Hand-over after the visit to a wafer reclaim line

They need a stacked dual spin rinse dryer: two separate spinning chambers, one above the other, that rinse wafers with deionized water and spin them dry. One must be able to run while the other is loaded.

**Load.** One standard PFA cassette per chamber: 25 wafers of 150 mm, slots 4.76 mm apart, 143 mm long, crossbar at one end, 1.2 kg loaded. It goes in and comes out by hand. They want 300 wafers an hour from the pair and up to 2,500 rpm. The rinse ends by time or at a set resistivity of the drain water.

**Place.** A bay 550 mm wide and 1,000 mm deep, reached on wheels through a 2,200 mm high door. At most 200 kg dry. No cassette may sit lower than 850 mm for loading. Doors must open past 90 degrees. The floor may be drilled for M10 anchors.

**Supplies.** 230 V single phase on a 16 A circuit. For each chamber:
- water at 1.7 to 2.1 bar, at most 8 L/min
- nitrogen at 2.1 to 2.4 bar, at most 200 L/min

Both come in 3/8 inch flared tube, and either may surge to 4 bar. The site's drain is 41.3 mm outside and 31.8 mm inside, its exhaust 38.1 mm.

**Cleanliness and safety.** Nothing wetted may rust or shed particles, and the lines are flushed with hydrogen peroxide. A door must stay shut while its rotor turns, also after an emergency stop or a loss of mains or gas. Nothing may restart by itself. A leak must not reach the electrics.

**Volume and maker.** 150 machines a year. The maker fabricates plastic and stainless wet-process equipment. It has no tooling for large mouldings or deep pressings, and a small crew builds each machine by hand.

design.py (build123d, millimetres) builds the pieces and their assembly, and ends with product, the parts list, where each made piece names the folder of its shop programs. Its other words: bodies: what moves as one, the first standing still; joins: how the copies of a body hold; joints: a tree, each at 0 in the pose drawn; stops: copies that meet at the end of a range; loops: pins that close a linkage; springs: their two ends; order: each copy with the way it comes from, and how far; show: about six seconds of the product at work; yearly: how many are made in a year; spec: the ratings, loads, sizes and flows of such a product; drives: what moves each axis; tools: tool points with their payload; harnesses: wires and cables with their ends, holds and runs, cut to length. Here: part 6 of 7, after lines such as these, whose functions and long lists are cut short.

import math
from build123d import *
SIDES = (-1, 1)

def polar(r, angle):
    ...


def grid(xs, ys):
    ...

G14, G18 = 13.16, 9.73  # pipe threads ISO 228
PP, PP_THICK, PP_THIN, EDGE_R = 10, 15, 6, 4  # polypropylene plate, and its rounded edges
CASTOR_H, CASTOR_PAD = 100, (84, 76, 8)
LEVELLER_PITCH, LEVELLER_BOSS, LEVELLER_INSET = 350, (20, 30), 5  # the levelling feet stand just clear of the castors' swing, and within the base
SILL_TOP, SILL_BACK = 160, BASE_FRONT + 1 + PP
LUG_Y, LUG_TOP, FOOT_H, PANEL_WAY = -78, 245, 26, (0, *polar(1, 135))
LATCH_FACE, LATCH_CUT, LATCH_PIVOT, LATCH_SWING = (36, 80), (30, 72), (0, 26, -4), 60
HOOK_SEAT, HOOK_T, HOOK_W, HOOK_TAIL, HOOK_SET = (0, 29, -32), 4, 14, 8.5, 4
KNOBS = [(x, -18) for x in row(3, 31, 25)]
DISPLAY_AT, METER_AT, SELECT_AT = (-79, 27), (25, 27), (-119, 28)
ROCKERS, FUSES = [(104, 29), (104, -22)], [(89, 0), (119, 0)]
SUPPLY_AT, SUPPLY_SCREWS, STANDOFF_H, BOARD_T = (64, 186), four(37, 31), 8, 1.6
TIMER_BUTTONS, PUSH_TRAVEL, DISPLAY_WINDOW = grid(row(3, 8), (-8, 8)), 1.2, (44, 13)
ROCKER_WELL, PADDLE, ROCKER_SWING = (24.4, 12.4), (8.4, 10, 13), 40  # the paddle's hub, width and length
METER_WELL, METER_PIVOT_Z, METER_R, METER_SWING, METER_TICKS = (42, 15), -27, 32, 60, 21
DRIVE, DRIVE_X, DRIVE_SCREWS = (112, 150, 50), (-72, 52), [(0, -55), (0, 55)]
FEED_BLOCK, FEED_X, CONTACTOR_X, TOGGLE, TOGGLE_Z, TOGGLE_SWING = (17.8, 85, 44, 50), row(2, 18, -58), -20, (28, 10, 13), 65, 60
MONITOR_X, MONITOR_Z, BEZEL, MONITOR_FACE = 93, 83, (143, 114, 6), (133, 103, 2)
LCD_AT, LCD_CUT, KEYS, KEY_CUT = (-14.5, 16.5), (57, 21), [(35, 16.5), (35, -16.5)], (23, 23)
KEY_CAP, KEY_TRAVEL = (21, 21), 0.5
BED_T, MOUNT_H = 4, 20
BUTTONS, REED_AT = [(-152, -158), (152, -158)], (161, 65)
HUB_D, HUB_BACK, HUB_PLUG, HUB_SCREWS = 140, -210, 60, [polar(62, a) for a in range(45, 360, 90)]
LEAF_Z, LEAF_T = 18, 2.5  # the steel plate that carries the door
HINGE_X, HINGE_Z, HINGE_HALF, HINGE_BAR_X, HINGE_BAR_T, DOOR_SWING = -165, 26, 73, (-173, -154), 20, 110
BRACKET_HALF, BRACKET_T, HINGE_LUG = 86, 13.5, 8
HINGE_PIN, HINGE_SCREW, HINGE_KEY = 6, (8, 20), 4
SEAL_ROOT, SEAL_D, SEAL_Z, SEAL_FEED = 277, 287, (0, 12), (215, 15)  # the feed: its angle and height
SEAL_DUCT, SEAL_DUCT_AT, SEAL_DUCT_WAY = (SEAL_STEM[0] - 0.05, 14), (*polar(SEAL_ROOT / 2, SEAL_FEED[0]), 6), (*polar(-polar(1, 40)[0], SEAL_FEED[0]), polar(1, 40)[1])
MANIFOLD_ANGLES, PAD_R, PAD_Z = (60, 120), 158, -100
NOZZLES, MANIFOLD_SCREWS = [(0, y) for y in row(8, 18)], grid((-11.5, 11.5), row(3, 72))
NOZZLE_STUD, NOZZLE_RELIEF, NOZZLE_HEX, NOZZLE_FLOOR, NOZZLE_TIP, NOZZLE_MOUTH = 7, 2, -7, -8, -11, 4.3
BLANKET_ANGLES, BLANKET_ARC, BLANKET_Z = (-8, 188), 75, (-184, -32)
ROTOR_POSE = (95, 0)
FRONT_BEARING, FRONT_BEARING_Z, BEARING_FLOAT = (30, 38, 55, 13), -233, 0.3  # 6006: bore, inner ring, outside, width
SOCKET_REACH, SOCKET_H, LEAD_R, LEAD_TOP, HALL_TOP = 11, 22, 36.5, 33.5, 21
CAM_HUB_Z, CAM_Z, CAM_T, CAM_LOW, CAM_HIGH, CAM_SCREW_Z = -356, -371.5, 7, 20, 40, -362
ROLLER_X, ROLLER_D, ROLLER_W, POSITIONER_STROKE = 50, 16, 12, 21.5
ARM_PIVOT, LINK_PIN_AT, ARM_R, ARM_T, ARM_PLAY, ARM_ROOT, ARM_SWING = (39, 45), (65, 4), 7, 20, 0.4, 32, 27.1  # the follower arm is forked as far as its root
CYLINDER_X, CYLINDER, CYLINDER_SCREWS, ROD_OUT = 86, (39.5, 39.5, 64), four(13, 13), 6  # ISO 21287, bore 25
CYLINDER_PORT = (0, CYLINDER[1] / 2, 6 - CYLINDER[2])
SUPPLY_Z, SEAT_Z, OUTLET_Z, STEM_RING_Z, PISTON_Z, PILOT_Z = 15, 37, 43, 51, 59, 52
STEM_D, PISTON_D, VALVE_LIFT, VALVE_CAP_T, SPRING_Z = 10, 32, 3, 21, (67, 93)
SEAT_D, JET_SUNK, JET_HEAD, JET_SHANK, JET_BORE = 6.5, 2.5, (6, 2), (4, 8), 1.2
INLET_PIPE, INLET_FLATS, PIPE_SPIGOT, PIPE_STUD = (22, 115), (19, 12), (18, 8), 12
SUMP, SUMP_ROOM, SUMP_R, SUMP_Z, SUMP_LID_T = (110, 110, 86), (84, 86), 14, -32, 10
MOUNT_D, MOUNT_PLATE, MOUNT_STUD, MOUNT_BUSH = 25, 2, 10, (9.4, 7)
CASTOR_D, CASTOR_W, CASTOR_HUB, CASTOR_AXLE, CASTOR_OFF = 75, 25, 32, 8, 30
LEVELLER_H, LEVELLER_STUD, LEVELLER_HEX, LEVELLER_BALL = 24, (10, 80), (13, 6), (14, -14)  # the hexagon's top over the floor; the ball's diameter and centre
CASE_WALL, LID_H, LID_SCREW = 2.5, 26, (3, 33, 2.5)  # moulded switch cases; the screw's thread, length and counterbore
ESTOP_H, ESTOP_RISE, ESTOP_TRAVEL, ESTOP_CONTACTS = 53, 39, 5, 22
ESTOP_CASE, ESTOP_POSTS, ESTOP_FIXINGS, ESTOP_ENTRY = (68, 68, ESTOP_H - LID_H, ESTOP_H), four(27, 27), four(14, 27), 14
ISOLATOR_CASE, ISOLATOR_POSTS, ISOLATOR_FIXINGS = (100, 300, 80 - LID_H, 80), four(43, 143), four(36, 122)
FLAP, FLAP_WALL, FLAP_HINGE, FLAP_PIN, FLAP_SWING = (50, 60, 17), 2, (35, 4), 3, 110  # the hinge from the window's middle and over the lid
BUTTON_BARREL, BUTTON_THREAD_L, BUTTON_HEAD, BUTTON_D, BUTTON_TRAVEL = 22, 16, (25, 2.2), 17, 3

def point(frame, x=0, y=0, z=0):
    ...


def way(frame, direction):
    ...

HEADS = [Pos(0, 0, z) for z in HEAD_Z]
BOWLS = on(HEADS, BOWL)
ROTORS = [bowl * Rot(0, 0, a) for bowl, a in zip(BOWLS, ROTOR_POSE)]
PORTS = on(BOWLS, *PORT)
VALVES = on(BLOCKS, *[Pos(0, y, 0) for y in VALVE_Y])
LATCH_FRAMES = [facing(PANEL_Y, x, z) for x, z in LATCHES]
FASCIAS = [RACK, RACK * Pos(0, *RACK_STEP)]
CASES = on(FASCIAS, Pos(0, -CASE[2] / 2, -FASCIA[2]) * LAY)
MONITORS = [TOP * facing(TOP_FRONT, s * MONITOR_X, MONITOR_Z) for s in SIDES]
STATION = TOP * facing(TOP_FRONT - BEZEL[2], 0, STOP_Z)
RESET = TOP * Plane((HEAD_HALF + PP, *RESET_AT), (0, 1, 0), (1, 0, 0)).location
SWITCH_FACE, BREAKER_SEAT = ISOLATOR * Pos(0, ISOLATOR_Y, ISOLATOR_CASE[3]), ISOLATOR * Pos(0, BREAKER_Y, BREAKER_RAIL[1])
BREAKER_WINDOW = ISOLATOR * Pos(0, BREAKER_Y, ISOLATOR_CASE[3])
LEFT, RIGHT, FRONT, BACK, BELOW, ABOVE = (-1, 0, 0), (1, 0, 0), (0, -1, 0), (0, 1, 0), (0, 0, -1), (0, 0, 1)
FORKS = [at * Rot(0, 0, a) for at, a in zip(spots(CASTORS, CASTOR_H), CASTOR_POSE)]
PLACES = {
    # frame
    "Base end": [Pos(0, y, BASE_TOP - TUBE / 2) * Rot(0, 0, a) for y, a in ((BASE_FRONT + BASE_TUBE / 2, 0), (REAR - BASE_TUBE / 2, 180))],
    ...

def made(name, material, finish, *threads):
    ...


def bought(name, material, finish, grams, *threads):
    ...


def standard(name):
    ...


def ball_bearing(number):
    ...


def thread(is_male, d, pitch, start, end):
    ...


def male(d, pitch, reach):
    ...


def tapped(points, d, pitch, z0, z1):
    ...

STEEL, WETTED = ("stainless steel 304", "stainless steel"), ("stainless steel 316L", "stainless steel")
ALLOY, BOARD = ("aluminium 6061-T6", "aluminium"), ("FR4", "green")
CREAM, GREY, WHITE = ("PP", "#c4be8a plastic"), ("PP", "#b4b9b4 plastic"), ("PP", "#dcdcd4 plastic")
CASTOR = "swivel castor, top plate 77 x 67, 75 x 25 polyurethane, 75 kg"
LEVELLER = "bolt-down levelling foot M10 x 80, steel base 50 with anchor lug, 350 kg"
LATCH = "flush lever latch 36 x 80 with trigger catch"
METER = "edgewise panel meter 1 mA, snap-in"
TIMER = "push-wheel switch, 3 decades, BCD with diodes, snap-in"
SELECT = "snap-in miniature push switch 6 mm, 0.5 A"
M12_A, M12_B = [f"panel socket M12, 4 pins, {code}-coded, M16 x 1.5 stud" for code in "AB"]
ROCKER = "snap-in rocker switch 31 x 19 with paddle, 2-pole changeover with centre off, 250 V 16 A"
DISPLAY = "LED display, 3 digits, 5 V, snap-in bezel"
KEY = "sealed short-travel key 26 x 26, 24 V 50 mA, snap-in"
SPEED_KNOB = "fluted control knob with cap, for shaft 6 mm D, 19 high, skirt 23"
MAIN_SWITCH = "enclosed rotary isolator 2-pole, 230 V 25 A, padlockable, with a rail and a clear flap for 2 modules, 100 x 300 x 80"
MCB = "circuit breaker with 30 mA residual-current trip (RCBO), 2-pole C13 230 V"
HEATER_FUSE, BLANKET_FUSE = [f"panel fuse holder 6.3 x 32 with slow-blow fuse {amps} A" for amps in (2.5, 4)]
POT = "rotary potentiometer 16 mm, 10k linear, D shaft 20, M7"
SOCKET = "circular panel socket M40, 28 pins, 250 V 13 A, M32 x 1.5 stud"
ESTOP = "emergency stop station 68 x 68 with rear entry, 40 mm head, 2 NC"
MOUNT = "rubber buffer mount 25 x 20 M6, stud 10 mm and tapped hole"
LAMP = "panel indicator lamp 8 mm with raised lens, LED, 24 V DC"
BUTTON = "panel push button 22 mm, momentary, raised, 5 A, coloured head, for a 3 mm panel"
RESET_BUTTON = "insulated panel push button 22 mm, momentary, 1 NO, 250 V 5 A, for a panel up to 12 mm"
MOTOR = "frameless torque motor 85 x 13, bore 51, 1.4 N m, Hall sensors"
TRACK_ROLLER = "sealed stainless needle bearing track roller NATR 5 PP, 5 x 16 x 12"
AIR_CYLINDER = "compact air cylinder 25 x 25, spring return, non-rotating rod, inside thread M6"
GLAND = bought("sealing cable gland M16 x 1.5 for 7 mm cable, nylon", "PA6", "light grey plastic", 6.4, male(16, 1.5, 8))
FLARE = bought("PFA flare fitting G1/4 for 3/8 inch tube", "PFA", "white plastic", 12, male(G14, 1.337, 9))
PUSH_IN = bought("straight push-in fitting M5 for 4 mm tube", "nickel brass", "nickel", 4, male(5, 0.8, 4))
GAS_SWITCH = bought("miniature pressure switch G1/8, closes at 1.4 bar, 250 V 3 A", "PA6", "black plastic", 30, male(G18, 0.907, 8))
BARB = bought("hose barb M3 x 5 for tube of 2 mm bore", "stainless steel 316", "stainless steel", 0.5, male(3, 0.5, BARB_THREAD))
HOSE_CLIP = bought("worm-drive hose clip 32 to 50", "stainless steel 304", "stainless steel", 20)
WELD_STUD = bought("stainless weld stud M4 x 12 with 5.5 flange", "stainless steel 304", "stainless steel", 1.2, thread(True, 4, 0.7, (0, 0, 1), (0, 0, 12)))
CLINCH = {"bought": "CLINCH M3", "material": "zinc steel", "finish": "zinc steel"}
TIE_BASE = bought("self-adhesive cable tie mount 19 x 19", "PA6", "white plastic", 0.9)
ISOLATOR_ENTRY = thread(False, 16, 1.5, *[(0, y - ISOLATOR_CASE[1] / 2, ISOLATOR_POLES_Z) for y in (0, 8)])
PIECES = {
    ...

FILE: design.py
    "Castor wheel": bought(CASTOR, "rubber PU", "dark grey plastic", 87),
    "Castor screw": standard("ISO4762 M8x10"),
    "Leveller boss": (*STEEL, *tapped([(0, 0)], 10, 1.5, 0, LEVELLER_BOSS[1])),
    "Leveller nut": standard("ISO4035 M10"),
    "Leveller stud": bought(LEVELLER, "zinc steel", "zinc steel", 62.6, thread(True, 10, 1.5, (0, 0, 0), (0, 0, LEVELLER_STUD[1]))),
    "Leveller base": bought(LEVELLER, "zinc steel", "black paint", 175),
    "Frame earth stud": WELD_STUD,
    "Frame earth nut": standard("ISO4032 M4"),
    "Frame tie mount": TIE_BASE,
    "Rail tie mount": TIE_BASE,
    # cabinet
    "Side panel": CREAM,
    "Side panel screw": standard("ISO7380 M5x20"),
    "Side pin": bought("half-length grooved pin 6 x 26, ISO 8741", *STEEL, 5.8),
    "Foot lug": WHITE,
    "Back panel": CREAM,
    "Back panel screw": standard("ISO7380 M5x10"),
    "Cord gland": GLAND,
    "Isolator base": bought(MAIN_SWITCH, "PC", "light grey plastic", 360, *tapped(ISOLATOR_POSTS, 3, 0.5, ISOLATOR_CASE[2], ISOLATOR_CASE[2] - 12), ISOLATOR_ENTRY),
    "Isolator lid": bought(MAIN_SWITCH, "PC", "light grey plastic", 145),
    "Isolator collar": bought(MAIN_SWITCH, "PC", "yellow plastic", 20),
    "Isolator handle": bought(MAIN_SWITCH, "PA6", "#b02832 plastic", 35),
    "Breaker flap": bought(MAIN_SWITCH, "PC", "clear", 16),
    "Isolator lid screw": bought(MAIN_SWITCH, *STEEL, 2, male(3, 0.5, LID_SCREW[1])),
    "Isolator gland": GLAND,
    "Isolator screw": standard("ISO7380 M4x16"),
    "Isolator washer": standard("ISO7089 M4"),
    "Isolator nut": standard("ISO4032 M4"),
    "Grommet": bought("slit open grommet for a 50 mm hole", "rubber", "black rubber", 10),
    "Floor": WHITE,
    "Floor screw": standard("ISO7380 M5x20"),
    "Sill": GREY,
    "Deck": GREY,
    "Shelf": WHITE,
    "Shelf screw": standard("ISO7380 M5x20"),
    "Shelf cheek": WHITE,
    "Latch keeper": WHITE,
    "Access panel": GREY,
    "Panel ledge": GREY,
    "Panel foot": GREY,
    "Panel hanger": GREY,
    "Latch body": bought(LATCH, "zinc", "chrome", 60),
    "Latch lever": bought(LATCH, "zinc", "chrome", 50, thread(False, 4, 0.7, HOOK_SEAT, (0, HOOK_SEAT[1] - 6, HOOK_SEAT[2]))),
    "Latch hook": STEEL,
    "Latch hook screw": standard("ISO4762 M4x10"),
    "Card pocket": ("acrylic", "clear"),
    "Card": ("card", "#0c4a2e paper"),
    "Pocket screw": standard("ISO7380 M3x16"),
    "Spacer front": CREAM,
    "Spacer end": CREAM,
    "Spacer cheek": CREAM,
    "Spacer back": CREAM,
    "Spacer shim": bought("spacer 15 x 5.3 x 2, nylon", "PA6", "white plastic", 0.35),  # or 1 to 4 thick, as the welded frame comes out
    "Spacer screw": standard("ISO7380 M5x16"),
    # controller rack
    "Rack side": WHITE,
    "Rack apron": WHITE,
    "Rack cleat": WHITE,
    "Apron screw": standard("ISO7380 M5x20"),
    "Rack runner": WHITE,
    "Drive shelf": WHITE,
    "Rack wing": WHITE,
    "Motor drive": bought("brushless motor drive 230 V in, 60 V 10 A out, 500 W, with brake resistor", "aluminium", "black paint", 950, *tapped(DRIVE_SCREWS, 4, 0.7, 0, 8)),
    "Motor drive screw": standard("ISO7380 M4x12"),
    # controllers
    "Controller panel": STEEL,
    "Controller chassis": STEEL,
    "Controller cover": ("aluminium 5052-H32", "black paint"),
    "Controller cover washer": bought("toothed lock washer M3, DIN 6797 A", *STEEL, 0.05),  # its teeth, not drawn, earth the cover through the paint
    "Controller cover screw": standard("ISO7380 M3x6"),
    "Controller screw": standard("ISO7380 M4x16"),
    "Thumbwheels": bought(TIMER, "PC", "black plastic", 18),
    "Timer button": bought(TIMER, "PC", "black plastic", 0.1),
    "Step lamp": bought("snap-in LED indicator 6 mm, 5 V, red", "PC", "#a01828 plastic", 1),
    "Select switch": bought(SELECT, "PA6", "black plastic", 2),
    "Select button": bought(SELECT, "PA6", "black plastic", 0.2),
    "Time display": bought(DISPLAY, "PC", "black plastic", 24),
    "Display filter": bought(DISPLAY, "PC", "#2a1418 plastic", 0.7),
    "Speed meter": bought(METER, "PC", "light grey plastic", 27),
    "Meter scale": bought(METER, "PC", "#c89a50 plastic", 1),
    "Meter pointer": bought(METER, "aluminium", "black paint", 0.1),
    "Meter cover": bought(METER, "PC", "clear", 2),
    "Rocker frame": bought(ROCKER, "PA6", "black plastic", 10),
    "Rocker insert": bought(ROCKER, "PA6", "white plastic", 0.3),
    "Rocker": bought(ROCKER, "PA6", "black plastic", 1),
    "Fuse holder": bought(HEATER_FUSE, "bakelite", "black plastic", 12, male(12, 1, 10)),
    "Fuse holder nut": bought(HEATER_FUSE, "PA6", "black plastic", 1, *tapped([(0, 0)], 12, 1, 0, 3)),
    "Blanket fuse holder": bought(BLANKET_FUSE, "bakelite", "black plastic", 12, male(12, 1, 10)),
    "Blanket fuse nut": bought(BLANKET_FUSE, "PA6", "black plastic", 1, *tapped([(0, 0)], 12, 1, 0, 3)),
    "Potentiometer": bought(POT, "zinc steel", "zinc steel", 6.5, thread(True, 7, 0.75, (0, 0, 1), (0, 0, 7))),
    "Potentiometer shaft": bought(POT, "aluminium", "aluminium", 1.6),
    "Potentiometer nut": bought(POT, "nickel brass", "nickel", 0.8, *tapped([(0, 0)], 7, 0.75, 2, 4.5)),
    "Speed knob": bought(SPEED_KNOB, "abs", "black plastic", 3.5),
    "Bright knob cap": bought(SPEED_KNOB, "aluminium", "aluminium", 0.2),
    "Black knob cap": bought(SPEED_KNOB, "abs", "black plastic", 0.1),
    "Board standoff": bought("tapped weld stud M3 x 8, stainless", "stainless steel 304", "stainless steel", 1.3, *tapped([(0, 0)], 3, 0.5, 0, STANDOFF_H)),
    "Logic board": BOARD,
    "Relay board": BOARD,
    "Board screw": standard("ISO7380 M3x6"),
    "Supply": bought("enclosed power supply 230 V to 5 V and 24 V, 50 W, 99 x 82 x 30", "aluminium", "aluminium", 230, *tapped(SUPPLY_SCREWS, 3, 0.5, 0, 5)),
    "Supply screw": standard("ISO7380 M3x6"),
    "Controller socket": bought(SOCKET, "PA6", "black plastic", 30, male(32, 1.5, 14)),
    "Controller socket nut": bought(SOCKET, "PA6", "black plastic", 3, *tapped([(0, 0)], 32, 1.5, 0, 5)),
    "Mains inlet": bought("snap-in mains inlet C14, 250 V 10 A, with slow-blow fuse 6.3 A", "PA6", "black plastic", 14),
    "Signal socket": bought(M12_A, "nickel brass", "nickel", 16, male(16, 1.5, SOCKET_REACH)),
    "Signal socket nut": bought(M12_A, "nickel brass", "nickel", 3, *tapped([(0, 0)], 16, 1.5, 0, 3)),
    "Monitor socket": bought(M12_B, "nickel brass", "nickel", 16, male(16, 1.5, SOCKET_REACH)),
    "Monitor socket nut": bought(M12_B, "nickel brass", "nickel", 3, *tapped([(0, 0)], 16, 1.5, 0, 3)),
    "Chassis earth stud": WELD_STUD,
    "Chassis earth nut": standard("ISO4032 M4"),
    "Supply tie mount": TIE_BASE,
    # power box
    "Power tray": ("galvanised steel DX51D", "zinc steel"),
    "Power tray nut": CLINCH,
    "DIN rail nut": CLINCH,
    "Power wall": ("steel DC01", "white paint"),
    "Power lid": ("steel DC01", "white paint"),
    "Power cover screw": standard("ISO7380 M3x6"),
    "Power box foot": bought("spacer 14 x 4.5 x 8, nylon", "PA6", "white plastic", 1.3),
    "Power box screw": standard("ISO4762 M4x20"),
    "DIN rail": bought("top-hat rail 35 x 7.5, 200 long", "zinc steel", "zinc steel", 70),
    "DIN rail screw": standard("ISO7380 M3x6"),
    "Breaker": bought(MCB, "PA6", "light grey plastic", 217),
    "Breaker toggle": bought(MCB, "PA6", "black plastic", 3),
    "Feed block": bought("rail distribution terminal block, 1 pole, 4 clamps of 4 mm2, 32 A", "PA6", "grey plastic", 45),
    "Contactor": bought("installation contactor 3-pole 25 A, coil 230 V", "PA6", "light grey plastic", 200),
    "Terminal": bought("feed-through rail terminal 4 mm2, 32 A", "PA6", "grey plastic", 9),
    "Terminal bridge": bought("insulated plug-in bridge for rail terminals, 5 pins, 32 A", "PA6", "red plastic", 9),
    "Power gland": GLAND,
    "Power gland nut": bought("gland locknut M16 x 1.5, nylon", "PA6", "light grey plastic", 1.3, *tapped([(0, 0)], 16, 1.5, 0, 5)),
    "Drive outlet": bought("snap-in appliance outlet socket C13, 250 V 10 A", "PA6", "black plastic", 12),
    "Power earth stud": WELD_STUD,
    "Power earth nut": standard("ISO4032 M4"),
    "Cover earth stud": WELD_STUD,
    "Cover earth nut": standard("ISO4032 M4"),
    "Power tie mount": TIE_BASE,
    # monitor box
    "Top side": CREAM,
    "Right top side": CREAM,
    "Top front": CREAM,
    "Top floor": CREAM,
    "Top roof": CREAM,
    "Top back": CREAM,
    "Top floor screw": standard("ISO4762 M5x20"),
    "Top back screw": standard("ISO7380 M4x16"),
    "Top gland": GLAND,
    "Signal gland": {**GLAND, "bought": "sealing cable gland M16 x 1.5 for 5 mm cable, nylon"},
    "Monitor bezel": ("ABS", "#8a6c3c plastic"),
    "Monitor insert": {"bought": "INSERT M3x4", "material": "brass", "finish": "brass"},
    "Monitor face": ("acrylic", "#4a4a50 plastic"),
    "Monitor display": bought("LCD panel display, 3.5 digits, 5 V, snap-in", "PC", "#b4b6a8 plastic", 22),
    "Monitor key": bought(KEY, "PC", "#77777b plastic", 4),
    "Key cap": bought(KEY, "PC", "#77777b plastic", 1.5),
    "Monitor board": BOARD,
    "Monitor sleeve": bought("spacer 7 x 3.4 x 10, nylon", "PA6", "white plastic", 0.3),
    "Monitor screw": standard("ISO4762 M3x25"),
    "Station spacer": CREAM,
    "Legend plate": ("acrylic", "#7a3026 plastic"),
    "Station base": bought(ESTOP, "abs", "dark grey plastic", 63, *tapped(ESTOP_POSTS, 3, 0.5, ESTOP_CASE[2], ESTOP_CASE[2] - 12)),
    "Station lid": bought(ESTOP, "abs", "yellow plastic", 40),
    "Station lid screw": bought(ESTOP, *STEEL, 2, male(3, 0.5, LID_SCREW[1])),
    "Station collar": bought(ESTOP, "pa6", "black plastic", 14),
    "Stop mushroom": bought(ESTOP, "pa6", "#b02832 plastic", 14),
    "Station screw": standard("ISO7380 M4x20"),
    "Reset switch": bought(RESET_BUTTON, "PA6", "black plastic", 12, male(22, 1, 16)),
    "Reset button": bought(RESET_BUTTON, "PA6", "blue plastic", 1.4),
    "Reset switch nut": bought(RESET_BUTTON, "PA6", "black plastic", 0.6, *tapped([(0, 0)], 22, 1, 0, 3)),
    # head housings
    "Tray": CREAM,
    "Side kerb": CREAM,
    "Front kerb": CREAM,
    "Service panel": CREAM,
    "Tray spout": WHITE,
    "Lower leak hose": bought("spiral PVC hose 32 x 38, 0.9 m", "rubber", "light grey rubber", 350),
    "Upper leak hose": bought("spiral PVC hose 32 x 38, 1.45 m", "rubber", "light grey rubber", 580),
    "Leak hose clamp": HOSE_CLIP,
    "Leak hose clip": bought("snap-in pipe clip 38", "PP", "light grey plastic", 8),
    "Leak clip screw": standard("ISO7380 M4x12"),
    "Lower shroud side": made("Shroud side", *CREAM),
    "Lower shroud top": CREAM,
    "Lower shroud back": made("Shroud back", *CREAM),
    "Upper shroud side": made("Shroud side", *GREY),
    "Upper shroud top": made("Shroud top", *GREY),
    "Upper shroud back": made("Shroud back", *GREY),
    "Shroud back screw": standard("ISO7380 M4x16"),
    "Shroud screw": standard("ISO7380 M4x20"),
    "Base plate": STEEL,
    "Lower head screw": standard("ISO4762 M5x40"),
    "Upper head screw": standard("ISO4762 M5x25"),
    "Mount lower plate": bought(MOUNT, "zinc steel", "zinc steel", 9.5, male(6, 1, MOUNT_STUD)),
    "Mount rubber": {**bought(MOUNT, "rubber, 55 shore a", "black rubber", 8.8), "flexible": True},
    "Mount upper plate": bought(MOUNT, "zinc steel", "zinc steel", 8.4, *tapped([(0, 0)], 6, 1, MOUNT_H, MOUNT_H - 6)),
    "Mount washer": standard("DIN137 M6"),
    "Mount screw": standard("ISO4762 M6x10"),
    "Bowl saddle": WETTED,
    "Motor bracket": STEEL,
    "Inlet bulkhead": bought("PFA bulkhead flare union for 3/8 inch tube", "PFA", "white plastic", 32, male(20, 1.5, PP)),
    "Head socket": bought(SOCKET, "PA6", "black plastic", 30, male(32, 1.5, 14)),
    "Drive socket": bought("panel socket M17, 9 pins, 14 A, with moulded-on cable", "nickel brass", "nickel", 34, male(16, 1.5, PP)),
    "Base earth stud": WELD_STUD,
    "Bowl earth stud": WELD_STUD,
    "Base earth nut": standard("ISO4032 M4"),
    "Bowl earth nut": standard("ISO4032 M4"),
    "Base tie mount": TIE_BASE,
    "Bracket tie mount": TIE_BASE,
    # faceplates
    "Faceplate": STEEL,
    "Faceplate stud": WELD_STUD,
    "Faceplate nut": standard("ISO4032 M4"),
    "Lamp bezel": bought(LAMP, "nickel brass", "chrome", 4, male(8, 0.75, 16)),
    "Lamp nut": bought(LAMP, "nickel brass", "nickel", 0.6, *tapped([(0, 0)], 8, 0.75, 0, 2)),
    "Heater lens": bought(LAMP, "PC", "#a86428 plastic", 0.3),
    "Power lens": bought(LAMP, "PC", "#4a1812 plastic", 0.3),
    "Sealed lens": bought(LAMP, "PC", "#0f5a34 plastic", 0.3),
    "Hole plug": bought("snap-in blanking plug for an 8 mm hole", "PA6", "black plastic", 0.4),
    "Start switch": bought(BUTTON, "stainless steel 304", "dark grey paint", 28.8, male(22, 1, 16)),
    "Start button": bought(BUTTON, "stainless steel 304", "#7f9488 paint", 4.8),
    "Stop switch": bought(BUTTON, "stainless steel 304", "#4a1c20 paint", 28.8, male(22, 1, 16)),
    "Stop button": bought(BUTTON, "stainless steel 304", "#7a1c26 paint", 4.8),
    "Switch nut": bought(BUTTON, "nickel brass", "nickel", 5, *tapped([(0, 0)], 22, 1, 0, 3)),
    "Door switch": bought("reed switch in an M6 barrel, 24 V 0.5 A", "PA6", "black plastic", 3, male(6, 1, 25)),
    "Door switch nut": standard("ISO4035 M6"),
    "Faceplate tie mount": TIE_BASE,
    "Rim tie mount": bought("self-adhesive cable tie mount 12.5 x 12.5", "PA6", "white plastic", 0.5),
    # bowls
    "Bowl ring": WETTED,
    "Bowl shell": WETTED,
    "Bowl hub": WETTED,
    "Bowl seal": bought("dry-running rotary shaft seal 30 x 47 x 7, PTFE lip in a stainless case", "PTFE", "dark grey plastic", 24),
    "Purge fitting": bought("straight push-in fitting M5 for 4 mm tube, stainless", "stainless steel 316", "stainless steel", 4, male(5, 0.8, 4)),
    "Manifold pad": WETTED,
    "Manifold gasket": ("silicone", "white rubber"),
    "Water manifold": ("PVDF", "white plastic", *tapped(NOZZLES, 8, 1.25, 0, NOZZLE_STUD + 1)),
    "Gas manifold": (*WETTED, *tapped(NOZZLES, 6, 1, 0, NOZZLE_STUD + 1)),
    "Nozzle": ("PVDF", "white plastic", thread(True, 8, 1.25, (0, 0, 0), (0, 0, NOZZLE_STUD))),
    "Swirl vane": ("PVDF", "white plastic"),
    "Gas nozzle": (*WETTED, thread(True, 6, 1, (0, 0, 0), (0, 0, NOZZLE_STUD))),
    "Manifold screw": standard("ISO4762 M4x30"),
    "Manifold fitting": FLARE,
    "Blanket heater": bought("silicone blanket heater 152 x 197, 230 V 290 W, with two disc thermostats", "silicone", "#b0482c rubber", 110),
    "Drain stub": WETTED,
    "Drain hose": bought("soft PVC hose 35 x 42", "rubber", "light grey rubber", 200),
    "Hose clamp": HOSE_CLIP,
    "Drain box": WHITE,
    "Drain inlet": WHITE,
    "Inlet ring": {"bought": "ORING 35x2.5", "material": "rubber FKM"},
    "Drain neck": WHITE,
    "Drain outlet": WHITE,
    "Drain weir": WHITE,
    "Drain screen": WETTED,
    "Drain lid": WHITE,
    "Exhaust stub": WHITE,
    "Drain lid screw": standard("ISO7380 M4x20"),
    "Drain box screw": standard("ISO7380 M5x20"),
    "Resistivity probe": bought("resistivity cell 0.01 per cm, titanium, M20 x 1.5", "titanium", "grey plastic", 90, male(20, 1.5, SUMP_LID_T)),
    # rotors
    "Rotor ring": WETTED,
    "Rotor plate": WETTED,
    "Rotor stub": WETTED,
    "Stub ring": {"bought": "ORING 17x1.5", "material": "rubber FKM"},
    "Drive pin": bought("half-length grooved pin 5 x 20, ISO 8741", *STEEL, 3.1),
    "Rotor rod": WETTED,
    "Retainer rod": WETTED,
    "Retainer sleeve": ("PTFE", "white plastic"),
    "Retainer lug": WETTED,
    "Foot rail": WETTED,
    "Left foot rail": WETTED,
    "Top rail": WETTED,
    "Cassette stop": WETTED,
    "Rest pin": standard("ISO2338 6x12") | {"material": "stainless steel 316"},
    "Plate trim screw": bought("socket set screw M8 x 8, A4, with a locking patch", "stainless steel 316", "stainless steel", 1.9, male(8, 1.25, 8)),
    "Counterweight": WETTED,
    "Ring weight": WETTED,
    "Balance weight": WETTED,
    "Weight screw": standard("ISO7380 M5x10"),
    "Trim screw": standard("ISO7380 M3x6"),
    # motors and positioners
    "Motor housing": ALLOY,
    "Motor cap": ALLOY,
    "Motor shaft": ("stainless steel 17-4PH", "stainless steel"),
    "Motor stator": bought(MOTOR, "laminated silicon steel", "steel", 164.2),
    "Motor windings": bought(MOTOR, "copper, potted", "copper", 168),
    "Motor leads": bought(MOTOR, "copper wire in ptfe, glass-epoxy board", "green", 3.5),
    "Motor magnets": bought(MOTOR, "steel ring with neodymium magnets", "nickel", 120.4),
    "Motor socket": bought("motor socket M17, 9 pins, 14 A, M16 x 1.5 stud", "nickel brass", "nickel", 30, male(16, 1.5, SOCKET_REACH)),
    "Front bearing inner": ball_bearing(6006),
    "Front bearing outer": ball_bearing(6006),
    "Wave washer": {**bought("wave spring washer for bearing 6006, 54.6 x 48 x 0.6, 100 N", "spring steel", "bright steel", 2.6), "flexible": True},
    "Rear bearing inner": ball_bearing(6005),
    "Rear bearing outer": ball_bearing(6005),
    "Bearing nut": bought("precision lock nut M25 x 1.5, 38 x 12, radial screws", "alloy steel 42CrMo4", "blackened steel", 57, *tapped([(0, 0)], 25, 1.5, 0, 12)),
    "Motor screw": standard("ISO4762 M6x25"),
    "Motor cap screw": standard("ISO4762 M5x25"),
    "Draw washer": STEEL,
    "Draw bolt": standard("ISO4762 M8x180"),
    "Positioner plate": STEEL,
    "Positioner cam": ("aluminium 7075-T6", "dark grey anodised aluminium"),
    "Cam set screw": standard("ISO4026 M5x10"),
    "Tachometer disc": STEEL,
    "Disc screw": standard("ISO7380 M3x6"),
    "Tachometer fork": bought("slotted optical sensor, 4 mm gap, 5 V, with flange", "PC", "black plastic", 5),
    "Tachometer screw": standard("ISO4762 M3x6"),
    "Cylinder body": bought(AIR_CYLINDER, "aluminium", "aluminium", 183, *tapped(CYLINDER_SCREWS, 5, 0.8, 0, -10), thread(False, 5, 0.8, CYLINDER_PORT, (0, CYLINDER_PORT[1] - 5, CYLINDER_PORT[2]))),
    "Cylinder rod": bought(AIR_CYLINDER, "stainless steel", "stainless steel", 33, *tapped([(0, 0)], 6, 1, ROD_OUT, ROD_OUT - 12)),
    "Cylinder screw": standard("ISO7380 M5x12"),
    "Cylinder fitting": PUSH_IN,
    "Cylinder tie mount": TIE_BASE,
    "Rod eye": (*STEEL, *tapped([(0, 0)], 6, 1, 0, 8.5)),
    "Roller fork": ALLOY,
    "Fork stud": standard("ISO4026 M6x20"),
    "Roller pin": standard("ISO2338 5x20"),
    "Cam roller": bought(TRACK_ROLLER, "stainless steel 440C", "stainless steel", 11),
    "Roller hub": bought(TRACK_ROLLER, "stainless steel 440C", "stainless steel", 3),
    "Follower post": STEEL,
    "Follower bush": bought("dry plain bush 8 x 10 x 20", "acetal (POM)", "dark grey plastic", 0.8),
    "Follower washer": bought("large washer 5.3 x 15 x 1", *STEEL, 1.2),
    "Follower screw": standard("ISO4762 M5x45"),
    # doors
    "Door ring": CREAM,
    "Door leaf": STEEL,
    "Seal channel": ("PVDF", "white plastic"),
    "Window": ("PC", "clear"),
    "Window ring": {"bought": "ORING 210x3", "material": "silicone, 50 shore a"},  # soft, so that four screws squeeze it all round
    "Door seal": ("rubber FKM", "light grey rubber"),
    "Seal base": ("rubber FKM", "light grey rubber"),
    "Seal stem": WETTED,
    "Door screw": standard("ISO4762 M4x20"),
    "Door magnet": bought("actuating magnet 10 x 15 with M4 stud", "PA6", "black plastic", 5, male(4, 0.7, LEAF_T)),
    "Door bumper": bought("nylon stop post 10 x 18 with M4 stud", "PA6", "white plastic", 2, male(4, 0.7, LEAF_T)),
    "Grey hinge bar": made("Hinge bar", *GREY),
    "Cream hinge bar": made("Hinge bar", *CREAM),
    "Hinge bar screw": standard("ISO7380 M4x20"),
    "Hinge bracket": ("acetal (POM)", "light grey plastic", thread(False, 8, 1.25, (HINGE_X, -BRACKET_HALF, HINGE_Z), (HINGE_X, -HINGE_HALF - 0.5, HINGE_Z))),
    "Hinge bracket screw": {"bought": "ISO4762 M4x16", "finish": "blackened steel"},
    "Hinge bracket nut": standard("ISO4032 M4"),
    "Hinge pin": bought("half-length grooved pin 6 x 24, ISO 8741", *STEEL, 5.3),
    "Hinge screw": (*STEEL, male(8, 1.25, HINGE_SCREW[1])),
    "Hinge jam nut": standard("ISO4035 M8"),
    "Hinge barb": BARB,
    "Door barb": BARB,
    "Feed barb": BARB,
    # valves, gas heaters and filters
    "Valve block": ("PVDF", "white plastic"),
    "Valve cap": ("PVDF", "white plastic"),
    "Idle jet": bought("slotted round-head jet M4 x 8, bore 1.2", "stainless steel 316", "stainless steel", 1, male(4, 0.7, JET_SHANK[1])),
    "Purge check valve": bought("press-in cartridge check valve 7 x 15, PVDF and FKM, opens at 0.07 bar", "PVDF", "white plastic", 0.8),
    "Poppet": ("PTFE", "white plastic"),
    "Stem ring": {"bought": "ORING 7x1.5", "material": "rubber FKM"},
    "Piston ring": {"bought": "ORING 28x2", "material": "rubber FKM"},
    "Valve spring": STEEL,
    "Valve cap screw": standard("ISO4762 M4x40"),
    "Valve block screw": standard("ISO4762 M4x100"),
    "Inlet pipe": ("PVDF", "white plastic", thread(True, G14, 1.337, (0, 0, -PIPE_SPIGOT[1]), (0, 0, -PIPE_SPIGOT[1] - PIPE_STUD))),
    "Pipe ring": {"bought": "ORING 15x1.5", "material": "rubber FKM"},
    "Block fitting": FLARE,
    "Pilot fitting": bought("straight push-in fitting G1/8 for 4 mm tube", "nickel brass", "nickel", 13, male(G18, 0.907, 6)),
    "Gas tapping": bought("straight push-in fitting G1/8 for 4 mm tube, stainless", "stainless steel 316", "stainless steel", 13, male(G18, 0.907, 6)),
    "Purge restrictor": bought("push-in fitting G1/8 for 4 mm tube, with a fixed 0.5 mm restrictor", "stainless steel 316", "stainless steel", 13, male(G18, 0.907, 6)),
    "Supply pressure switch": GAS_SWITCH,
    "Heater pressure switch": bought("miniature pressure switch G1/8, stainless port and FKM diaphragm, closes at 0.55 bar, 250 V 3 A", "PA6", "black plastic", 30, male(G18, 0.907, 8)),
    "Solenoid manifold": ALLOY,
    "Solenoid": bought("miniature 3/2 solenoid valve, manifold mount M5, 24 V 0.7 W", "nickel brass", "nickel", 60, male(5, 0.8, 5)),
    "Solenoid fitting": PUSH_IN,
    "Seal check valve": bought("pilot-operated check valve M5, swivelling, for 4 mm tube, with manual release", "nickel brass", "nickel", 18, male(5, 0.8, 4)),
    "Positioner tee": bought("swivelling push-in run tee fitting M5 for 4 mm tube", "nickel brass", "nickel", 8, male(5, 0.8, 4)),
    "Solenoid feed": PUSH_IN,
    "Manifold tie mount": TIE_BASE,
    "Solenoid manifold screw": standard("ISO4762 M4x25"),
    "Seal block": ALLOY,
    "Seal block fitting": PUSH_IN,
    "Seal pressure switch": GAS_SWITCH,
    "Seal block screw": standard("ISO4762 M4x25"),
    "Heater body": ALLOY,
    "Heater tube": WETTED,
    "Heater core": WETTED,
    "Heater cartridge": bought("cartridge heater 10 x 100, 230 V 375 W", "stainless steel 304", "stainless steel", 36),
    "Cartridge set screw": standard("ISO4026 M4x5"),
    "Heater thermostat": bought("disc thermostat with M4 stud, opens at 140 C, 250 V 10 A", "phenolic", "black plastic", 8, male(4, 0.7, 5)),
    "Heater cut-out": bought("one-shot thermal fuse with M4 stud, opens at 185 C, 250 V 10 A", "ceramic", "white ceramic", 8, male(4, 0.7, 5)),
    "Heater earth screw": standard("ISO4762 M4x6"),
    "Heater fitting": FLARE,
    "Heater foot": bought("steatite spacer 12 x 4.5 x 10", "ceramic", "white ceramic", 3),
    "Heater shield": STEEL,
    "Heater screw": standard("ISO4762 M4x20"),
    "Gas filter": bought("disposable gas filter capsule 0.05 micron, 200 L/min, 3/8 inch flare ends", "PP", "white plastic", 120),
    "Filter clip": bought("nylon P-clip 50", "PA6", "black plastic", 9),
    "Filter clip screw": standard("ISO7380 M4x8"),
}
PIECES = {name: made(name, *entry) if isinstance(entry, tuple) else entry for name, entry in PIECES.items()}
LEVELS = ("lower", "upper")
VALVE_NAMES = ("rinse valve", "purge valve", "idle valve", "drying valve")
HINGE_BARS = ("Grey hinge bar-1", "Cream hinge bar-1")


def every(*names):
    return [f"{name}-{k + 1}" for name in names for k in range(len(PLACES[name]))]


def share(k, n):
    """Picks the copies that belong to the k-th of n like modules."""
    def pick(*names):
        return [copy for name in names for copy in every(name)[k * len(PLACES[name]) // n:(k + 1) * len(PLACES[name]) // n]]
    return pick


KNOB_CAPS = (every("Black knob cap"), every("Bright knob cap"))


# ---------------------------------------------------------------- joins
def join(kind, names, host):
    """Each copy of these pieces on its own copy of the host."""
    hosts = every(host)
    return [[copy, to, kind] for k, to in enumerate(hosts) for copy in share(k, len(hosts))(*names)]


def spanning(names, ends):
    """Welded to every one of the ends."""
    return [[a, b, "weld"] for a in names for b in ends]


JOINS = [
    # TIG welds of the frame
    *spanning(every("Base end") + every("Cross rail")[:2], every("Base side")),
    *join("weld", ["Front upright", "Rear upright", "Castor pad", "Leveller boss", "Side outrigger"], "Base side"),
    *spanning(every("Front outrigger"), every("Base end")[:1]),
    *join("weld", ["Side rail"], "Front upright"), *join("weld", ["Side rail"], "Rear upright"),
    *spanning(every("Cross rail")[2:5], every("Front upright")), *spanning(every("Cross rail")[5:], every("Rear upright")),
    *[[f"Upright cap-{2 * k + n + 1}", f"{post} upright-{k + 1}", "weld"] for k in range(2) for n, post in enumerate(("Front", "Rear"))],
    *[[pad_copy, f"Base end-{k % 2 + 1}", "weld"] for k, pad_copy in enumerate(every("Castor pad"))],
    # hot-gas welds in polypropylene
    *join("weld", ["Foot lug"], "Side panel"), *join("weld", ["Sill", "Rack cleat"], "Floor"),
    *join("weld", ["Shelf cheek", "Latch keeper"], "Deck"), *join("weld", ["Shelf cheek"], "Shelf"),
    *join("weld", ["Panel ledge", "Panel foot", "Panel hanger"], "Access panel"),
    *spanning(every("Rack apron", "Drive shelf"), every("Rack side")), *join("weld", ["Rack wing", "Rack runner"], "Rack side"),
    *join("weld", ["Spacer cheek"], "Spacer back"), *spanning(["Spacer end-1"], ["Spacer cheek-1", "Spacer front-1"]), ["Spacer front-1", "Spacer cheek-2", "weld"],
    *spanning(every("Top front", "Top floor", "Top roof"), every("Top side", "Right top side")), *join("weld", ["Top floor", "Top roof"], "Top front"),
    *join("weld", ["Service panel", "Side kerb", "Front kerb"], "Tray"), *join("weld", ["Side kerb", "Tray spout"], "Service panel"), *join("weld", ["Side kerb"], "Front kerb"),
    *join("weld", ["Lower shroud side"], "Lower shroud top"), *join("weld", ["Upper shroud side"], "Upper shroud top"),
    *join("weld", ["Drain inlet", "Drain neck", "Drain weir"], "Drain box"), *join("weld", ["Drain outlet"], "Drain neck"), *join("weld", ["Exhaust stub"], "Drain lid"),
    # TIG and stud welds of bowls, rotors and sheet work
    *join("weld", ["Bowl ring", "Bowl hub", "Manifold pad", "Drain stub", "Bowl saddle"], "Bowl shell"),
    *join("weld", ["Rotor stub", "Counterweight", "Rotor rod", "Retainer rod", "Foot rail", "Left foot rail", "Top rail", "Cassette stop", "Rest pin"], "Rotor plate"),
    *join("weld", ["Rotor rod", "Retainer lug", "Ring weight", "Foot rail", "Left foot rail", "Top rail"], "Rotor ring"),
    *join("weld", ["Faceplate stud"], "Faceplate"), *join("weld", ["Controller panel", "Board standoff"], "Controller chassis"), *join("weld", ["Power lid"], "Power wall"),
    *join("weld", ["Base earth stud"], "Base plate"), *join("weld", ["Bowl earth stud"], "Motor bracket"), ["Frame earth stud-1", "Rear upright-2", "weld"],
    *join("weld", ["Chassis earth stud"], "Controller chassis"), *join("weld", ["Power earth stud"], "Power tray"), *join("weld", ["Cover earth stud"], "Power wall"),
    # drive
    *join("glue", ["Motor stator"], "Motor housing"), *join("glue", ["Motor magnets"], "Motor shaft"),
    *join("press", ["Front bearing inner", "Rear bearing inner"], "Motor shaft"),
    *join("press", ["Bowl seal"], "Bowl hub"), *join("press", ["Drive pin"], "Rotor stub"), *join("press", ["Roller pin", "Follower bush"], "Roller fork"),
    *join("press", ["Retainer sleeve"], "Retainer rod"),
    # fittings
    *join("glue", ["Seal base"], "Door seal"), *join("glue", ["Seal stem"], "Seal base"), *join("press", ["Seal stem"], "Seal channel"),
    *join("press", ["Purge check valve"], "Valve block"), *join("press", ["Heater tube"], "Heater body"),
    *join("press", ["Side pin"], "Side panel"), *join("press", ["Hinge pin"], "Hinge bracket"), *join("press", ["Speed knob"], "Potentiometer shaft"),
    *join("press", ["Swirl vane"], "Nozzle"), *join("glue", ["Blanket heater"], "Bowl shell"), *join("glue", ["Monitor face"], "Monitor bezel"),
    *join("glue", ["Display filter"], "Time display"), *join("glue", ["Meter scale", "Meter cover"], "Speed meter"),
    *join("glue", ["Base tie mount"], "Base plate"), *join("glue", ["Bracket tie mount"], "Motor bracket"),
    *join("glue", ["Faceplate tie mount", "Rim tie mount"], "Faceplate"), *join("glue", ["Cylinder tie mount"], "Cylinder body"),
    *join("glue", ["Manifold tie mount"], "Solenoid manifold"), *join("glue", ["Supply tie mount"], "Supply"), *join("glue", ["Power tie mount"], "Power tray"),
    *join("glue", ["Frame tie mount"], "Rear upright"), *[[copy, share(k, 2)("Side rail")[-1], "glue"] for k in range(2) for copy in share(k, 2)("Rail tie mount")],
    *join("press", ["Power tray nut", "DIN rail nut"], "Power tray"), *join("press", ["Monitor insert"], "Monitor bezel"), *join("solder", ["Monitor display", "Monitor key"], "Monitor board"),
    *[[f"Terminal bridge-{k % 3 + 1}", copy, "press"] for k, copy in enumerate(every("Terminal"))],
    *[[f"{lens} lens-{h + 1}", f"Lamp bezel-{3 * h + k + 1}", "glue"] for h in range(2) for k, lens in enumerate(("Heater", "Power", "Sealed"))],
    *join("clamp", ["Hose clamp"], "Drain hose"), *join("clamp", ["Filter clip"], "Gas filter"), *join("rests", ["Drain screen"], "Drain box"), *join("rests", ["Card"], "Card pocket"),
    *[[copy, f"{head.title()} leak hose-1", "clamp"] for h, head in enumerate(LEVELS) for copy in share(h, 2)("Leak hose clamp", "Leak hose clip")],
    *join("snap", ["Thumbwheels", "Step lamp", "Select switch", "Time display", "Speed meter", "Rocker frame"], "Controller panel"),
    *join("snap", ["Mains inlet"], "Controller chassis"), *join("snap", ["Monitor display", "Monitor key"], "Monitor face"),
    *join("snap", ["Feed block", "Contactor", "Terminal"], "DIN rail"), *join("snap", ["Breaker"], "Isolator base"), *join("snap", ["Drive outlet"], "Power tray"),
    *join("snap", ["Hole plug"], "Faceplate"), *join("snap", ["Latch body"], "Access panel"),
]

# ---------------------------------------------------------------- what moves
BODIES, JOINTS, STOPS, LOOPS, DRIVES, SPRINGS = {"frame": ["Base end-1"]}, [], [], [], [], []


def joint(name, kind, copies, frame, at, axis, travel=None, parent="frame", **words):
    BODIES[name] = copies
    JOINTS.append({"name": name, "type": kind, "on": parent, "moves": name, "at": point(frame, *at), "axis": way(frame, axis), **({"range": travel} if travel else {}), **words})


def stop(name, at, between):
    STOPS.append({"joint": name, "at": at, "between": between})

for h, (head, bowl) in enumerate(zip(LEVELS, BOWLS)):
    its = share(h, 2)
    joint(f"{head} rotor", "hinge", its(
        "Motor shaft", "Motor magnets", "Front bearing inner", "Rear bearing inner", "Bearing nut", "Draw washer", "Draw bolt", "Positioner cam", "Cam set screw",
        "Tachometer disc", "Disc screw", "Rotor ring", "Rotor plate", "Rotor stub", "Stub ring", "Drive pin", "Rotor rod", "Retainer rod", "Retainer sleeve", "Retainer lug",
        "Foot rail", "Left foot rail", "Top rail", "Cassette stop", "Rest pin", "Plate trim screw", "Counterweight", "Ring weight", "Balance weight", "Weight screw", "Trim screw"),
        bowl, (0, 0, FRONT_BEARING_Z), ABOVE)
    # 2,400 rpm at 48 V is 3,000 on the drive's 60 V; the controller stops at 2,800. The peak is what the drive's 10 A give
    DRIVES.append({"joint": f"{head} rotor", "by": its("Motor stator", "Motor magnets"), "rated": 1.4, "peak": 2, "speed": 2800 * 6, "brake": False})

    joint(f"{head} door", "hinge", [HINGE_BARS[h], *its("Door ring", "Door leaf", "Seal channel", "Window", "Window ring", "Door seal", "Seal base", "Seal stem", "Door screw", "Door magnet",
                                                      "Door bumper", "Hinge bar screw", "Door barb")], bowl, (HINGE_X, 0, HINGE_Z), FRONT, [0, DOOR_SWING], holds_by="hand")
    stop(f"{head} door", 0, its("Door bumper", "Faceplate"))
    stop(f"{head} door", DOOR_SWING, [HINGE_BARS[h], *its("Hinge bracket")])

    upright_first = {"after": {f"{head} rotor": -ROTOR_POSE[h]}} if ROTOR_POSE[h] else {}
    joint(f"{head} positioner", "slide", its("Cylinder rod", "Fork stud", "Rod eye"), bowl, (CYLINDER_X, 0, CAM_Z), LEFT, [0, POSITIONER_STROKE], **upright_first)
    joint(f"{head} follower", "hinge", its("Roller fork", "Roller pin", "Roller hub", "Follower bush"), bowl, (*ARM_PIVOT, CAM_Z), BELOW, [0, ARM_SWING], **upright_first)
    joint(f"{head} roller", "hinge", its("Cam roller"), bowl, (ROLLER_X, 0, CAM_Z), ABOVE, parent=f"{head} follower")
    LOOPS.append({"between": [f"{head} positioner", f"{head} follower"], "type": "slot", "at": point(bowl, *LINK_PIN_AT, CAM_Z), "axis": way(bowl, ABOVE), "along": way(bowl, BACK)})
    # bore 25 at 2.1 and 2.4 bar, less 20 N of return spring
    DRIVES.append({"joint": f"{head} positioner", "by": its("Cylinder body", "Cylinder rod"), "rated": 83, "peak": 98, "speed": 50, "brake": False})

    for k, valve in enumerate(VALVE_NAMES):
        name, own, seat = f"{head} {valve}", share(4 * h + k, 8), VALVES[4 * h + k]
        joint(name, "slide", own("Poppet", "Stem ring", "Piston ring"), seat, (0, 0, PISTON_Z), ABOVE, [0, VALVE_LIFT], holds_by="load")
        stop(name, 0, own("Poppet") + its("Valve block"))
        stop(name, VALVE_LIFT, own("Poppet") + its("Valve cap"))
        SPRINGS.append({"copy": own("Valve spring")[0], "from": [name, point(seat, 0, 0, SPRING_Z[0])], "to": ["frame", point(seat, 0, 0, SPRING_Z[1])]})

    for button, at in zip(("Start", "Stop"), BUTTONS):
        joint(f"{head} {button.lower()}", "slide", its(f"{button} button"), bowl, (*at, 0), BELOW, [0, BUTTON_TRAVEL])
    for k, (knob, at) in enumerate(zip(("rinse", "first dry", "second dry"), KNOBS)):
        joint(f"{head} {knob} speed", "hinge", [*share(3 * h + k, 6)("Potentiometer shaft", "Speed knob"), KNOB_CAPS[h][k]], FASCIAS[h], (*at, 0), BELOW, [-150, 150])
        for n, (digit, sense) in enumerate(grid(("hundreds", "tens", "units"), ("up", "down")), len(TIMER_BUTTONS) * (3 * h + k)):
            joint(f"{head} {knob} {digit} {sense}", "slide", [f"Timer button-{n + 1}"], PLACES["Timer button"][n], (0, 0, 0), BELOW, [0, PUSH_TRAVEL])
    for name, copy, at in zip(("set point", "temperature"), its("Key cap"), KEYS):
        joint(f"{head} {name} key", "slide", [copy], MONITORS[h], (*at, BEZEL[2]), BELOW, [0, KEY_TRAVEL])
    joint(f"{head} speed meter", "hinge", its("Meter pointer"), FASCIAS[h], (*METER_AT, METER_PIVOT_Z), BACK, [0, METER_SWING], holds_by="load")  # current against a hairspring
    joint(f"{head} select", "slide", its("Select button"), FASCIAS[h], (*SELECT_AT, 0), BELOW, [0, PUSH_TRAVEL])
    for name, copy, at in zip(("mode", "power"), its("Rocker"), ROCKERS):
        joint(f"{head} {name}", "hinge", [copy], FASCIAS[h], (*at, 0), FRONT, [0, ROCKER_SWING])

joint("main isolator", "hinge", every("Isolator handle"), SWITCH_FACE, (0, 0, 0), BELOW, [0, 90])
joint("breaker", "hinge", every("Breaker toggle"), BREAKER_SEAT, (0, 0, TOGGLE_Z), RIGHT, [0, TOGGLE_SWING])
joint("breaker flap", "hinge", every("Breaker flap"), BREAKER_WINDOW, (0, *FLAP_HINGE), LEFT, [0, FLAP_SWING], holds_by="hand")  # it falls shut when let go
joint("emergency stop", "slide", every("Stop mushroom"), STATION, (0, 0, ESTOP_H + ESTOP_RISE), BELOW, [0, ESTOP_TRAVEL])  # it latches, and a twist frees it
joint("reset", "slide", every("Reset button"), RESET, (0, 0, 0), BELOW, [0, BUTTON_TRAVEL])
joint("access panel", "slide", every("Access panel", "Panel ledge", "Panel foot", "Panel hanger", "Latch body", "Card pocket", "Card", "Pocket screw"), Pos(), (0, SILL_BACK, SILL_TOP), PANEL_WAY,
      [0, 450], after={"left latch": LATCH_SWING, "right latch": LATCH_SWING}, comes_out=True, holds_by="hand")
stop("access panel", 0, ["Access panel-1", "Sill-1"])
for k, side in enumerate(("left", "right")):
    its = share(k, 2)
    joint(f"{side} latch", "hinge", its("Latch lever", "Latch hook", "Latch hook screw"), LATCH_FRAMES[k], LATCH_PIVOT, LEFT, [0, LATCH_SWING], "access panel",
          holds_by=its("Latch lever", "Latch body"))
for k, castor in enumerate(FORKS, 1):
    joint(f"castor {k}", "hinge", [f"Castor fork-{k}"], castor, (0, 0, 0), ABOVE)
    joint(f"wheel {k}", "hinge", [f"Castor wheel-{k}"], castor, (-CASTOR_OFF, 0, CASTOR_D / 2 - CASTOR_H), BACK, parent=f"castor {k}")


# ---------------------------------------------------------------- order of assembly
def steps(frame, pick, *rows):
    """Rows of (pieces, the side that they come from in that frame, travel); "@name" is a group, a list holds single copies."""
    out = []
    for what, *move in rows:
        copies = what if isinstance(what, list) else [what] if what[0] == "@" else pick(*what.split(", "))
        if move and isinstance(move[0], dict):
            out.append({"put": copies, **move[0]})
        else:
            out.append({"put": copies, **({"from": way(frame, move[0]), "travel": move[1]} if move else {})})
    return out


def group(name, frame, pick, *rows):
    return {"group": name, "steps": steps(frame, pick, *rows)}


def halves(copies, first, second, travel):
    """Two rows: half of the copies from each of two sides."""
    n = len(copies) // 2
    return [(copies[:n], first, travel), (copies[n:], second, travel)]


def round_about(copies, *first):
    """Two rows: half of the copies leave to the left and half to the right, after these first moves."""
    return [(half, {"path": [*first, (s * 150, 0, 0)]}) for half, s, _ in halves(copies, *SIDES, 0)]


def head_groups(h):
    its, head, bowl, rotor = share(h, 2), LEVELS[h], BOWLS[h], ROTORS[h]
    ports = [(share(2 * h + k, 4), (*polar(1, a), 0)) for k, a in enumerate(MANIFOLD_ANGLES)]
    *gas_fittings, water_in, water_out = its("Block fitting")
    return [
        group(f"{head} rotor front", rotor, its, ("Rotor ring",), ("Retainer lug, Ring weight", BELOW, 20)),
        group(f"{head} rotor", rotor, its,
              ("Rotor plate",), ("Rotor stub, Counterweight, Rest pin", BELOW, 30), ("Cassette stop", ABOVE, 20), ("Rotor rod, Retainer rod, Foot rail, Left foot rail, Top rail", ABOVE, 30),
              (f"@{head} rotor front", ABOVE, 20), ("Retainer sleeve", ABOVE, 170), ("Drive pin", RIGHT, 160), ("Stub ring", {"in_place": "opened"}),
              ("Balance weight", ABOVE, 10), ("Weight screw, Trim screw, Plate trim screw", ABOVE, 20)),
        group(f"{head} shaft", rotor, its, ("Motor shaft",), ("Motor magnets", BELOW, 130)),
        group(f"{head} cam", rotor, its, ("Positioner cam",), ("Tachometer disc", ABOVE, 10), ("Disc screw", ABOVE, 15)),
        group(f"{head} positioner", bowl, its,
              ("Positioner plate",), ("Cylinder body, Cylinder rod", RIGHT, 30), ("Cylinder screw, Fork stud", LEFT, 20), ("Rod eye", LEFT, 20), ("Cylinder fitting", BACK, 15),
              ("Cylinder tie mount", FRONT, 15)),
        group(f"{head} follower", bowl, its,
              ("Roller fork",), ("Follower bush", BELOW, 30), ("Cam roller, Roller hub", FRONT, 30), (its("Roller pin")[:1], BELOW, 30), ("Follower post", ABOVE, 30)),
        group(f"{head} motor", bowl, its,
              ("Motor housing",), ("Motor stator, Motor windings, Motor leads", BELOW, 90), ("Motor socket", BACK, 30), (f"@{head} shaft", BELOW, 160), ("Motor cap", BELOW, 70),
              ("Front bearing inner, Front bearing outer", ABOVE, 60),
              ("Rear bearing inner, Rear bearing outer", BELOW, 60), ("Bearing nut", BELOW, 50), (f"@{head} positioner", BELOW, 60), ("Motor cap screw", BELOW, 40),
              (f"@{head} follower", BACK, 70), (its("Roller pin")[1:], BELOW, 30), ("Follower washer", BELOW, 20), ("Follower screw", BELOW, 60),
              (f"@{head} cam", {"path": [way(bowl, (0, 0, -60))]}), ("Cam set screw", (*polar(-1, ROTOR_POSE[h]), 0), 25), ("Tachometer fork", LEFT, 40), ("Tachometer screw", BELOW, 40),
              ("Wave washer", ABOVE, 50)),
        group(f"{head} faceplate", bowl, its,
              ("Faceplate",), ("Faceplate stud", BELOW, 10), ("Faceplate tie mount, Rim tie mount", BELOW, 10),
              ("Lamp bezel, Heater lens, Power lens, Sealed lens", ABOVE, 30), ("Lamp nut", BELOW, 30),
              ("Start switch, Start button, Stop switch, Stop button", ABOVE, 50), ("Switch nut", BELOW, 50), ("Hole plug", ABOVE, 20), ("Door switch", BELOW, 20),
              ("Door switch nut", BELOW, 40), ("Hinge bracket", ABOVE, 20), ("Hinge bracket screw", ABOVE, 40), ("Hinge bracket nut, Feed barb", BELOW, 20), ("Hinge barb", FRONT, 15)),
        *[group(nozzle.lower(), PORTS[2 * h], its, ([nozzle],), ([vane], ABOVE, 20)) for nozzle, vane in zip(its("Nozzle"), its("Swirl vane"))],
        group(f"{head} water manifold", PORTS[2 * h], its,
              ("Water manifold",), *[(f"@{nozzle.lower()}", BELOW, 15) for nozzle in its("Nozzle")], (its("Manifold fitting")[:1], BACK, 20)),
        group(f"{head} gas manifold", PORTS[2 * h + 1], its, ("Gas manifold",), ("Gas nozzle", BELOW, 15), (its("Manifold fitting")[1:], BACK, 20)),
        group(f"{head} door", bowl, its,
              ("Seal channel",), ("Seal stem", tuple(-Vector(SEAL_DUCT_WAY)), 20), ("Seal base", {"in_place": "opened"}), ("Door seal", {"in_place": "opened"}),
              ("Door barb", (*polar(1, SEAL_FEED[0]), 0), 15), ("Window ring", ABOVE, 20), ("Window", ABOVE, 20),
              ("Door leaf", ABOVE, 20), ("Door ring", ABOVE, 50), ("Door screw", ABOVE, 30), ([HINGE_BARS[h]], ABOVE, 40),
              ("Hinge bar screw, Door magnet, Door bumper", BELOW, 40)),
        group(f"{head} bowl", bowl, its,
              ("Bowl shell",), ("Bowl ring", ABOVE, 20), ("Bowl hub", BELOW, 20), ("Drain stub", BELOW, 30), *[(own("Manifold pad"), out, 40) for own, out in ports],
              ("Bowl saddle", FRONT, 100), *[([copy], (*polar(1, a), 0), 80) for copy, a in zip(its("Blanket heater"), BLANKET_ANGLES)], ("Bowl seal", BELOW, 30),
              ("Purge fitting", LEFT, 100),
              (f"@{head} faceplate", ABOVE, 60), ("Faceplate nut", BELOW, 12),
              *[step for (own, out), fluid in zip(ports, ("water", "gas"))
                for step in ((own("Manifold gasket"), out, 40), (f"@{head} {fluid} manifold", out, 50), (own("Manifold screw"), out, 50))],
              ("Motor bracket", BELOW, 60), ("Bowl earth stud", BELOW, 20), ("Bowl earth nut, Bracket tie mount", BELOW, 20), (f"@{head} motor", BELOW, 100),
              *[([copy], {"path": [way(bowl, (0, 0, -30)), way(bowl, (math.copysign(170, x), 0, 0))]}) for copy, (x, _) in zip(its("Motor screw"), HUB_SCREWS)],
              (its("Hose clamp")[:1], BELOW, 60), ("Drain hose", BELOW, 60), (its("Hose clamp")[1:], {"from": BACK, "travel": 40}),
              (f"@{head} rotor", ABOVE, 260), ("Draw washer", BELOW, 30), ("Draw bolt", BELOW, 200),
              (f"@{head} door", ABOVE, 60), ("Hinge pin", BACK, 40), ("Hinge screw", FRONT, 40), ("Hinge jam nut", FRONT, 20)),
        *[group(f"{head} poppet {k + 1}", HEADS[h], share(4 * h + k, 8), ("Poppet",), ("Stem ring, Piston ring", {"in_place": "opened"})) for k in range(4)],
        group(f"{head} valves", HEADS[h], its,
              ("Valve block",), ("Purge check valve", BACK, 70), ("Idle jet", ABOVE, 60), *[(f"@{head} poppet {k + 1}", ABOVE, 50) for k in range(4)], ("Valve spring", ABOVE, 20),
              ("Valve cap", ABOVE, 30), ("Valve cap screw", ABOVE, 50), (gas_fittings, FRONT, 20), ([water_out], BACK, 20), ("Pilot fitting, Gas tapping, Purge restrictor", RIGHT, 20),
              ("Heater pressure switch", RIGHT, 20)),
        group(f"{head} water inlet", HEADS[h], its, ("Inlet pipe",), ("Pipe ring", {"in_place": "opened"}), ([water_in], BACK, 20)),
        group(f"{head} solenoids", HEADS[h], its,
              ("Solenoid manifold",), ("Solenoid, Supply pressure switch", ABOVE, 15), ("Solenoid fitting, Seal check valve, Positioner tee", LEFT, 15),
              ("Solenoid feed", FRONT, 15), ("Manifold tie mount", RIGHT, 15)),
        group(f"{head} seal switch", HEADS[h], its, ("Seal block",), ("Seal pressure switch", ABOVE, 15), *halves(its("Seal block fitting"), FRONT, BACK, 15)),
        group(f"{head} heater", HEADS[h], its,
              ("Heater body",), ("Heater tube", BACK, 130), ("Heater core, Heater cartridge", BACK, 130), ("Cartridge set screw", RIGHT, 20),
              ("Heater thermostat, Heater cut-out, Heater earth screw", ABOVE, 15), *halves(its("Heater fitting"), FRONT, BACK, 20)),
        group(f"{head} base", HEADS[h], its, ("Base plate",), ("Base earth stud", ABOVE, 20)),
        group(f"{head} filter", HEADS[h], its, ("Filter clip",), ("Gas filter", FRONT, 100)),
        group(f"{head} head", HEADS[h], its,
              ("Tray",), ("Service panel", BACK, 20), ("Side kerb", ABOVE, 20), ("Front kerb", ABOVE, 20), ("Tray spout", BACK, 20), (f"@{head} base", ABOVE, 120),
              ("Base earth nut, Base tie mount", ABOVE, 20), ("Mount lower plate, Mount rubber, Mount upper plate", ABOVE, 40),
              (f"@{head} valves", ABOVE, 120), (f"@{head} solenoids", ABOVE, 120), ("Heater shield", ABOVE, 120), ("Heater foot", ABOVE, 120), (f"@{head} filter", ABOVE, 120),
              (f"@{head} heater", ABOVE, 120), (f"@{head} seal switch", ABOVE, 120), ("Valve block screw, Solenoid manifold screw, Seal block screw, Heater screw, Filter clip screw", ABOVE, 120),
              ("Inlet bulkhead, Head socket, Drive socket", BACK, 50), (f"@{head} water inlet", BACK, 130), (f"@{head} bowl", ABOVE, 150),
              *round_about(its("Mount washer"), (0, 0, 12)), *round_about(its("Mount screw"), (0, 0, 12))),
        group(f"{head} drain lid", HEADS[h], its, ("Drain lid",), ("Exhaust stub", ABOVE, 20)),
        group(f"{head} drain elbow", HEADS[h], its, ("Drain neck",), ("Drain outlet", BACK, 20)),
        group(f"{head} drain", HEADS[h], its,
              ("Drain box",), ("Drain inlet", FRONT, 30), (f"@{head} drain elbow", BELOW, 30), ("Drain weir", ABOVE, 100), ("Inlet ring", FRONT, 50), ("Drain screen", ABOVE, 100),
              (f"@{head} drain lid", ABOVE, 20), ("Drain lid screw", ABOVE, 30), ("Resistivity probe", ABOVE, 100)),
        group(f"{head} shroud", HEADS[h], every, (f"{head.title()} shroud top",), *halves(every(f"{head.title()} shroud side"), LEFT, RIGHT, 20)),
        group(f"{head} controller", CASES[h], its,
              ("Controller chassis",), ("Board standoff, Chassis earth stud", ABOVE, 100), ("Chassis earth nut", ABOVE, 20), ("Controller panel", FRONT, 20),
              ("Thumbwheels, Timer button, Step lamp, Select switch, Select button, Time display, Display filter", FRONT, 50),
              ("Speed meter, Meter scale, Meter pointer, Meter cover, Rocker frame, Rocker insert, Rocker, Fuse holder, Blanket fuse holder", FRONT, 50),
              ("Fuse holder nut, Blanket fuse nut", BACK, 40),
              ("Potentiometer, Potentiometer shaft", BACK, 30), ("Potentiometer nut", FRONT, 30), (its("Speed knob") + KNOB_CAPS[h], FRONT, 30),
              ("Controller socket, Mains inlet, Signal socket, Monitor socket", BACK, 30),
              ("Controller socket nut, Signal socket nut, Monitor socket nut", FRONT, 20), ("Logic board, Relay board, Supply", ABOVE, 100), ("Board screw", ABOVE, 15), ("Supply screw", BELOW, 15),
              ("Supply tie mount", ABOVE, 15), ("Controller cover", ABOVE, 100),
              *halves(its("Controller cover washer"), LEFT, RIGHT, 15), *halves(its("Controller cover screw"), LEFT, RIGHT, 15)),
    ]


def stacked(h):
    its, head = share(h, 2), LEVELS[h]
    return steps(Pos(), its, (f"@{head} head", FRONT, 750), *round_about(every(f"{head.title()} head screw"), (0, 0, 45), (0, -40, 0), (0, 0, 6)),
                 (f"@{head} drain", BACK, 80), ("Drain box screw", {"path": [(0, -22, 0), (0, 0, 100), (0, 200, 0)]}),
                 (f"@{head} shroud", BACK, 750), *halves(its("Shroud screw"), LEFT, RIGHT, 70), (every(f"{head.title()} shroud back"), BACK, 15), ("Shroud back screw", BACK, 30))
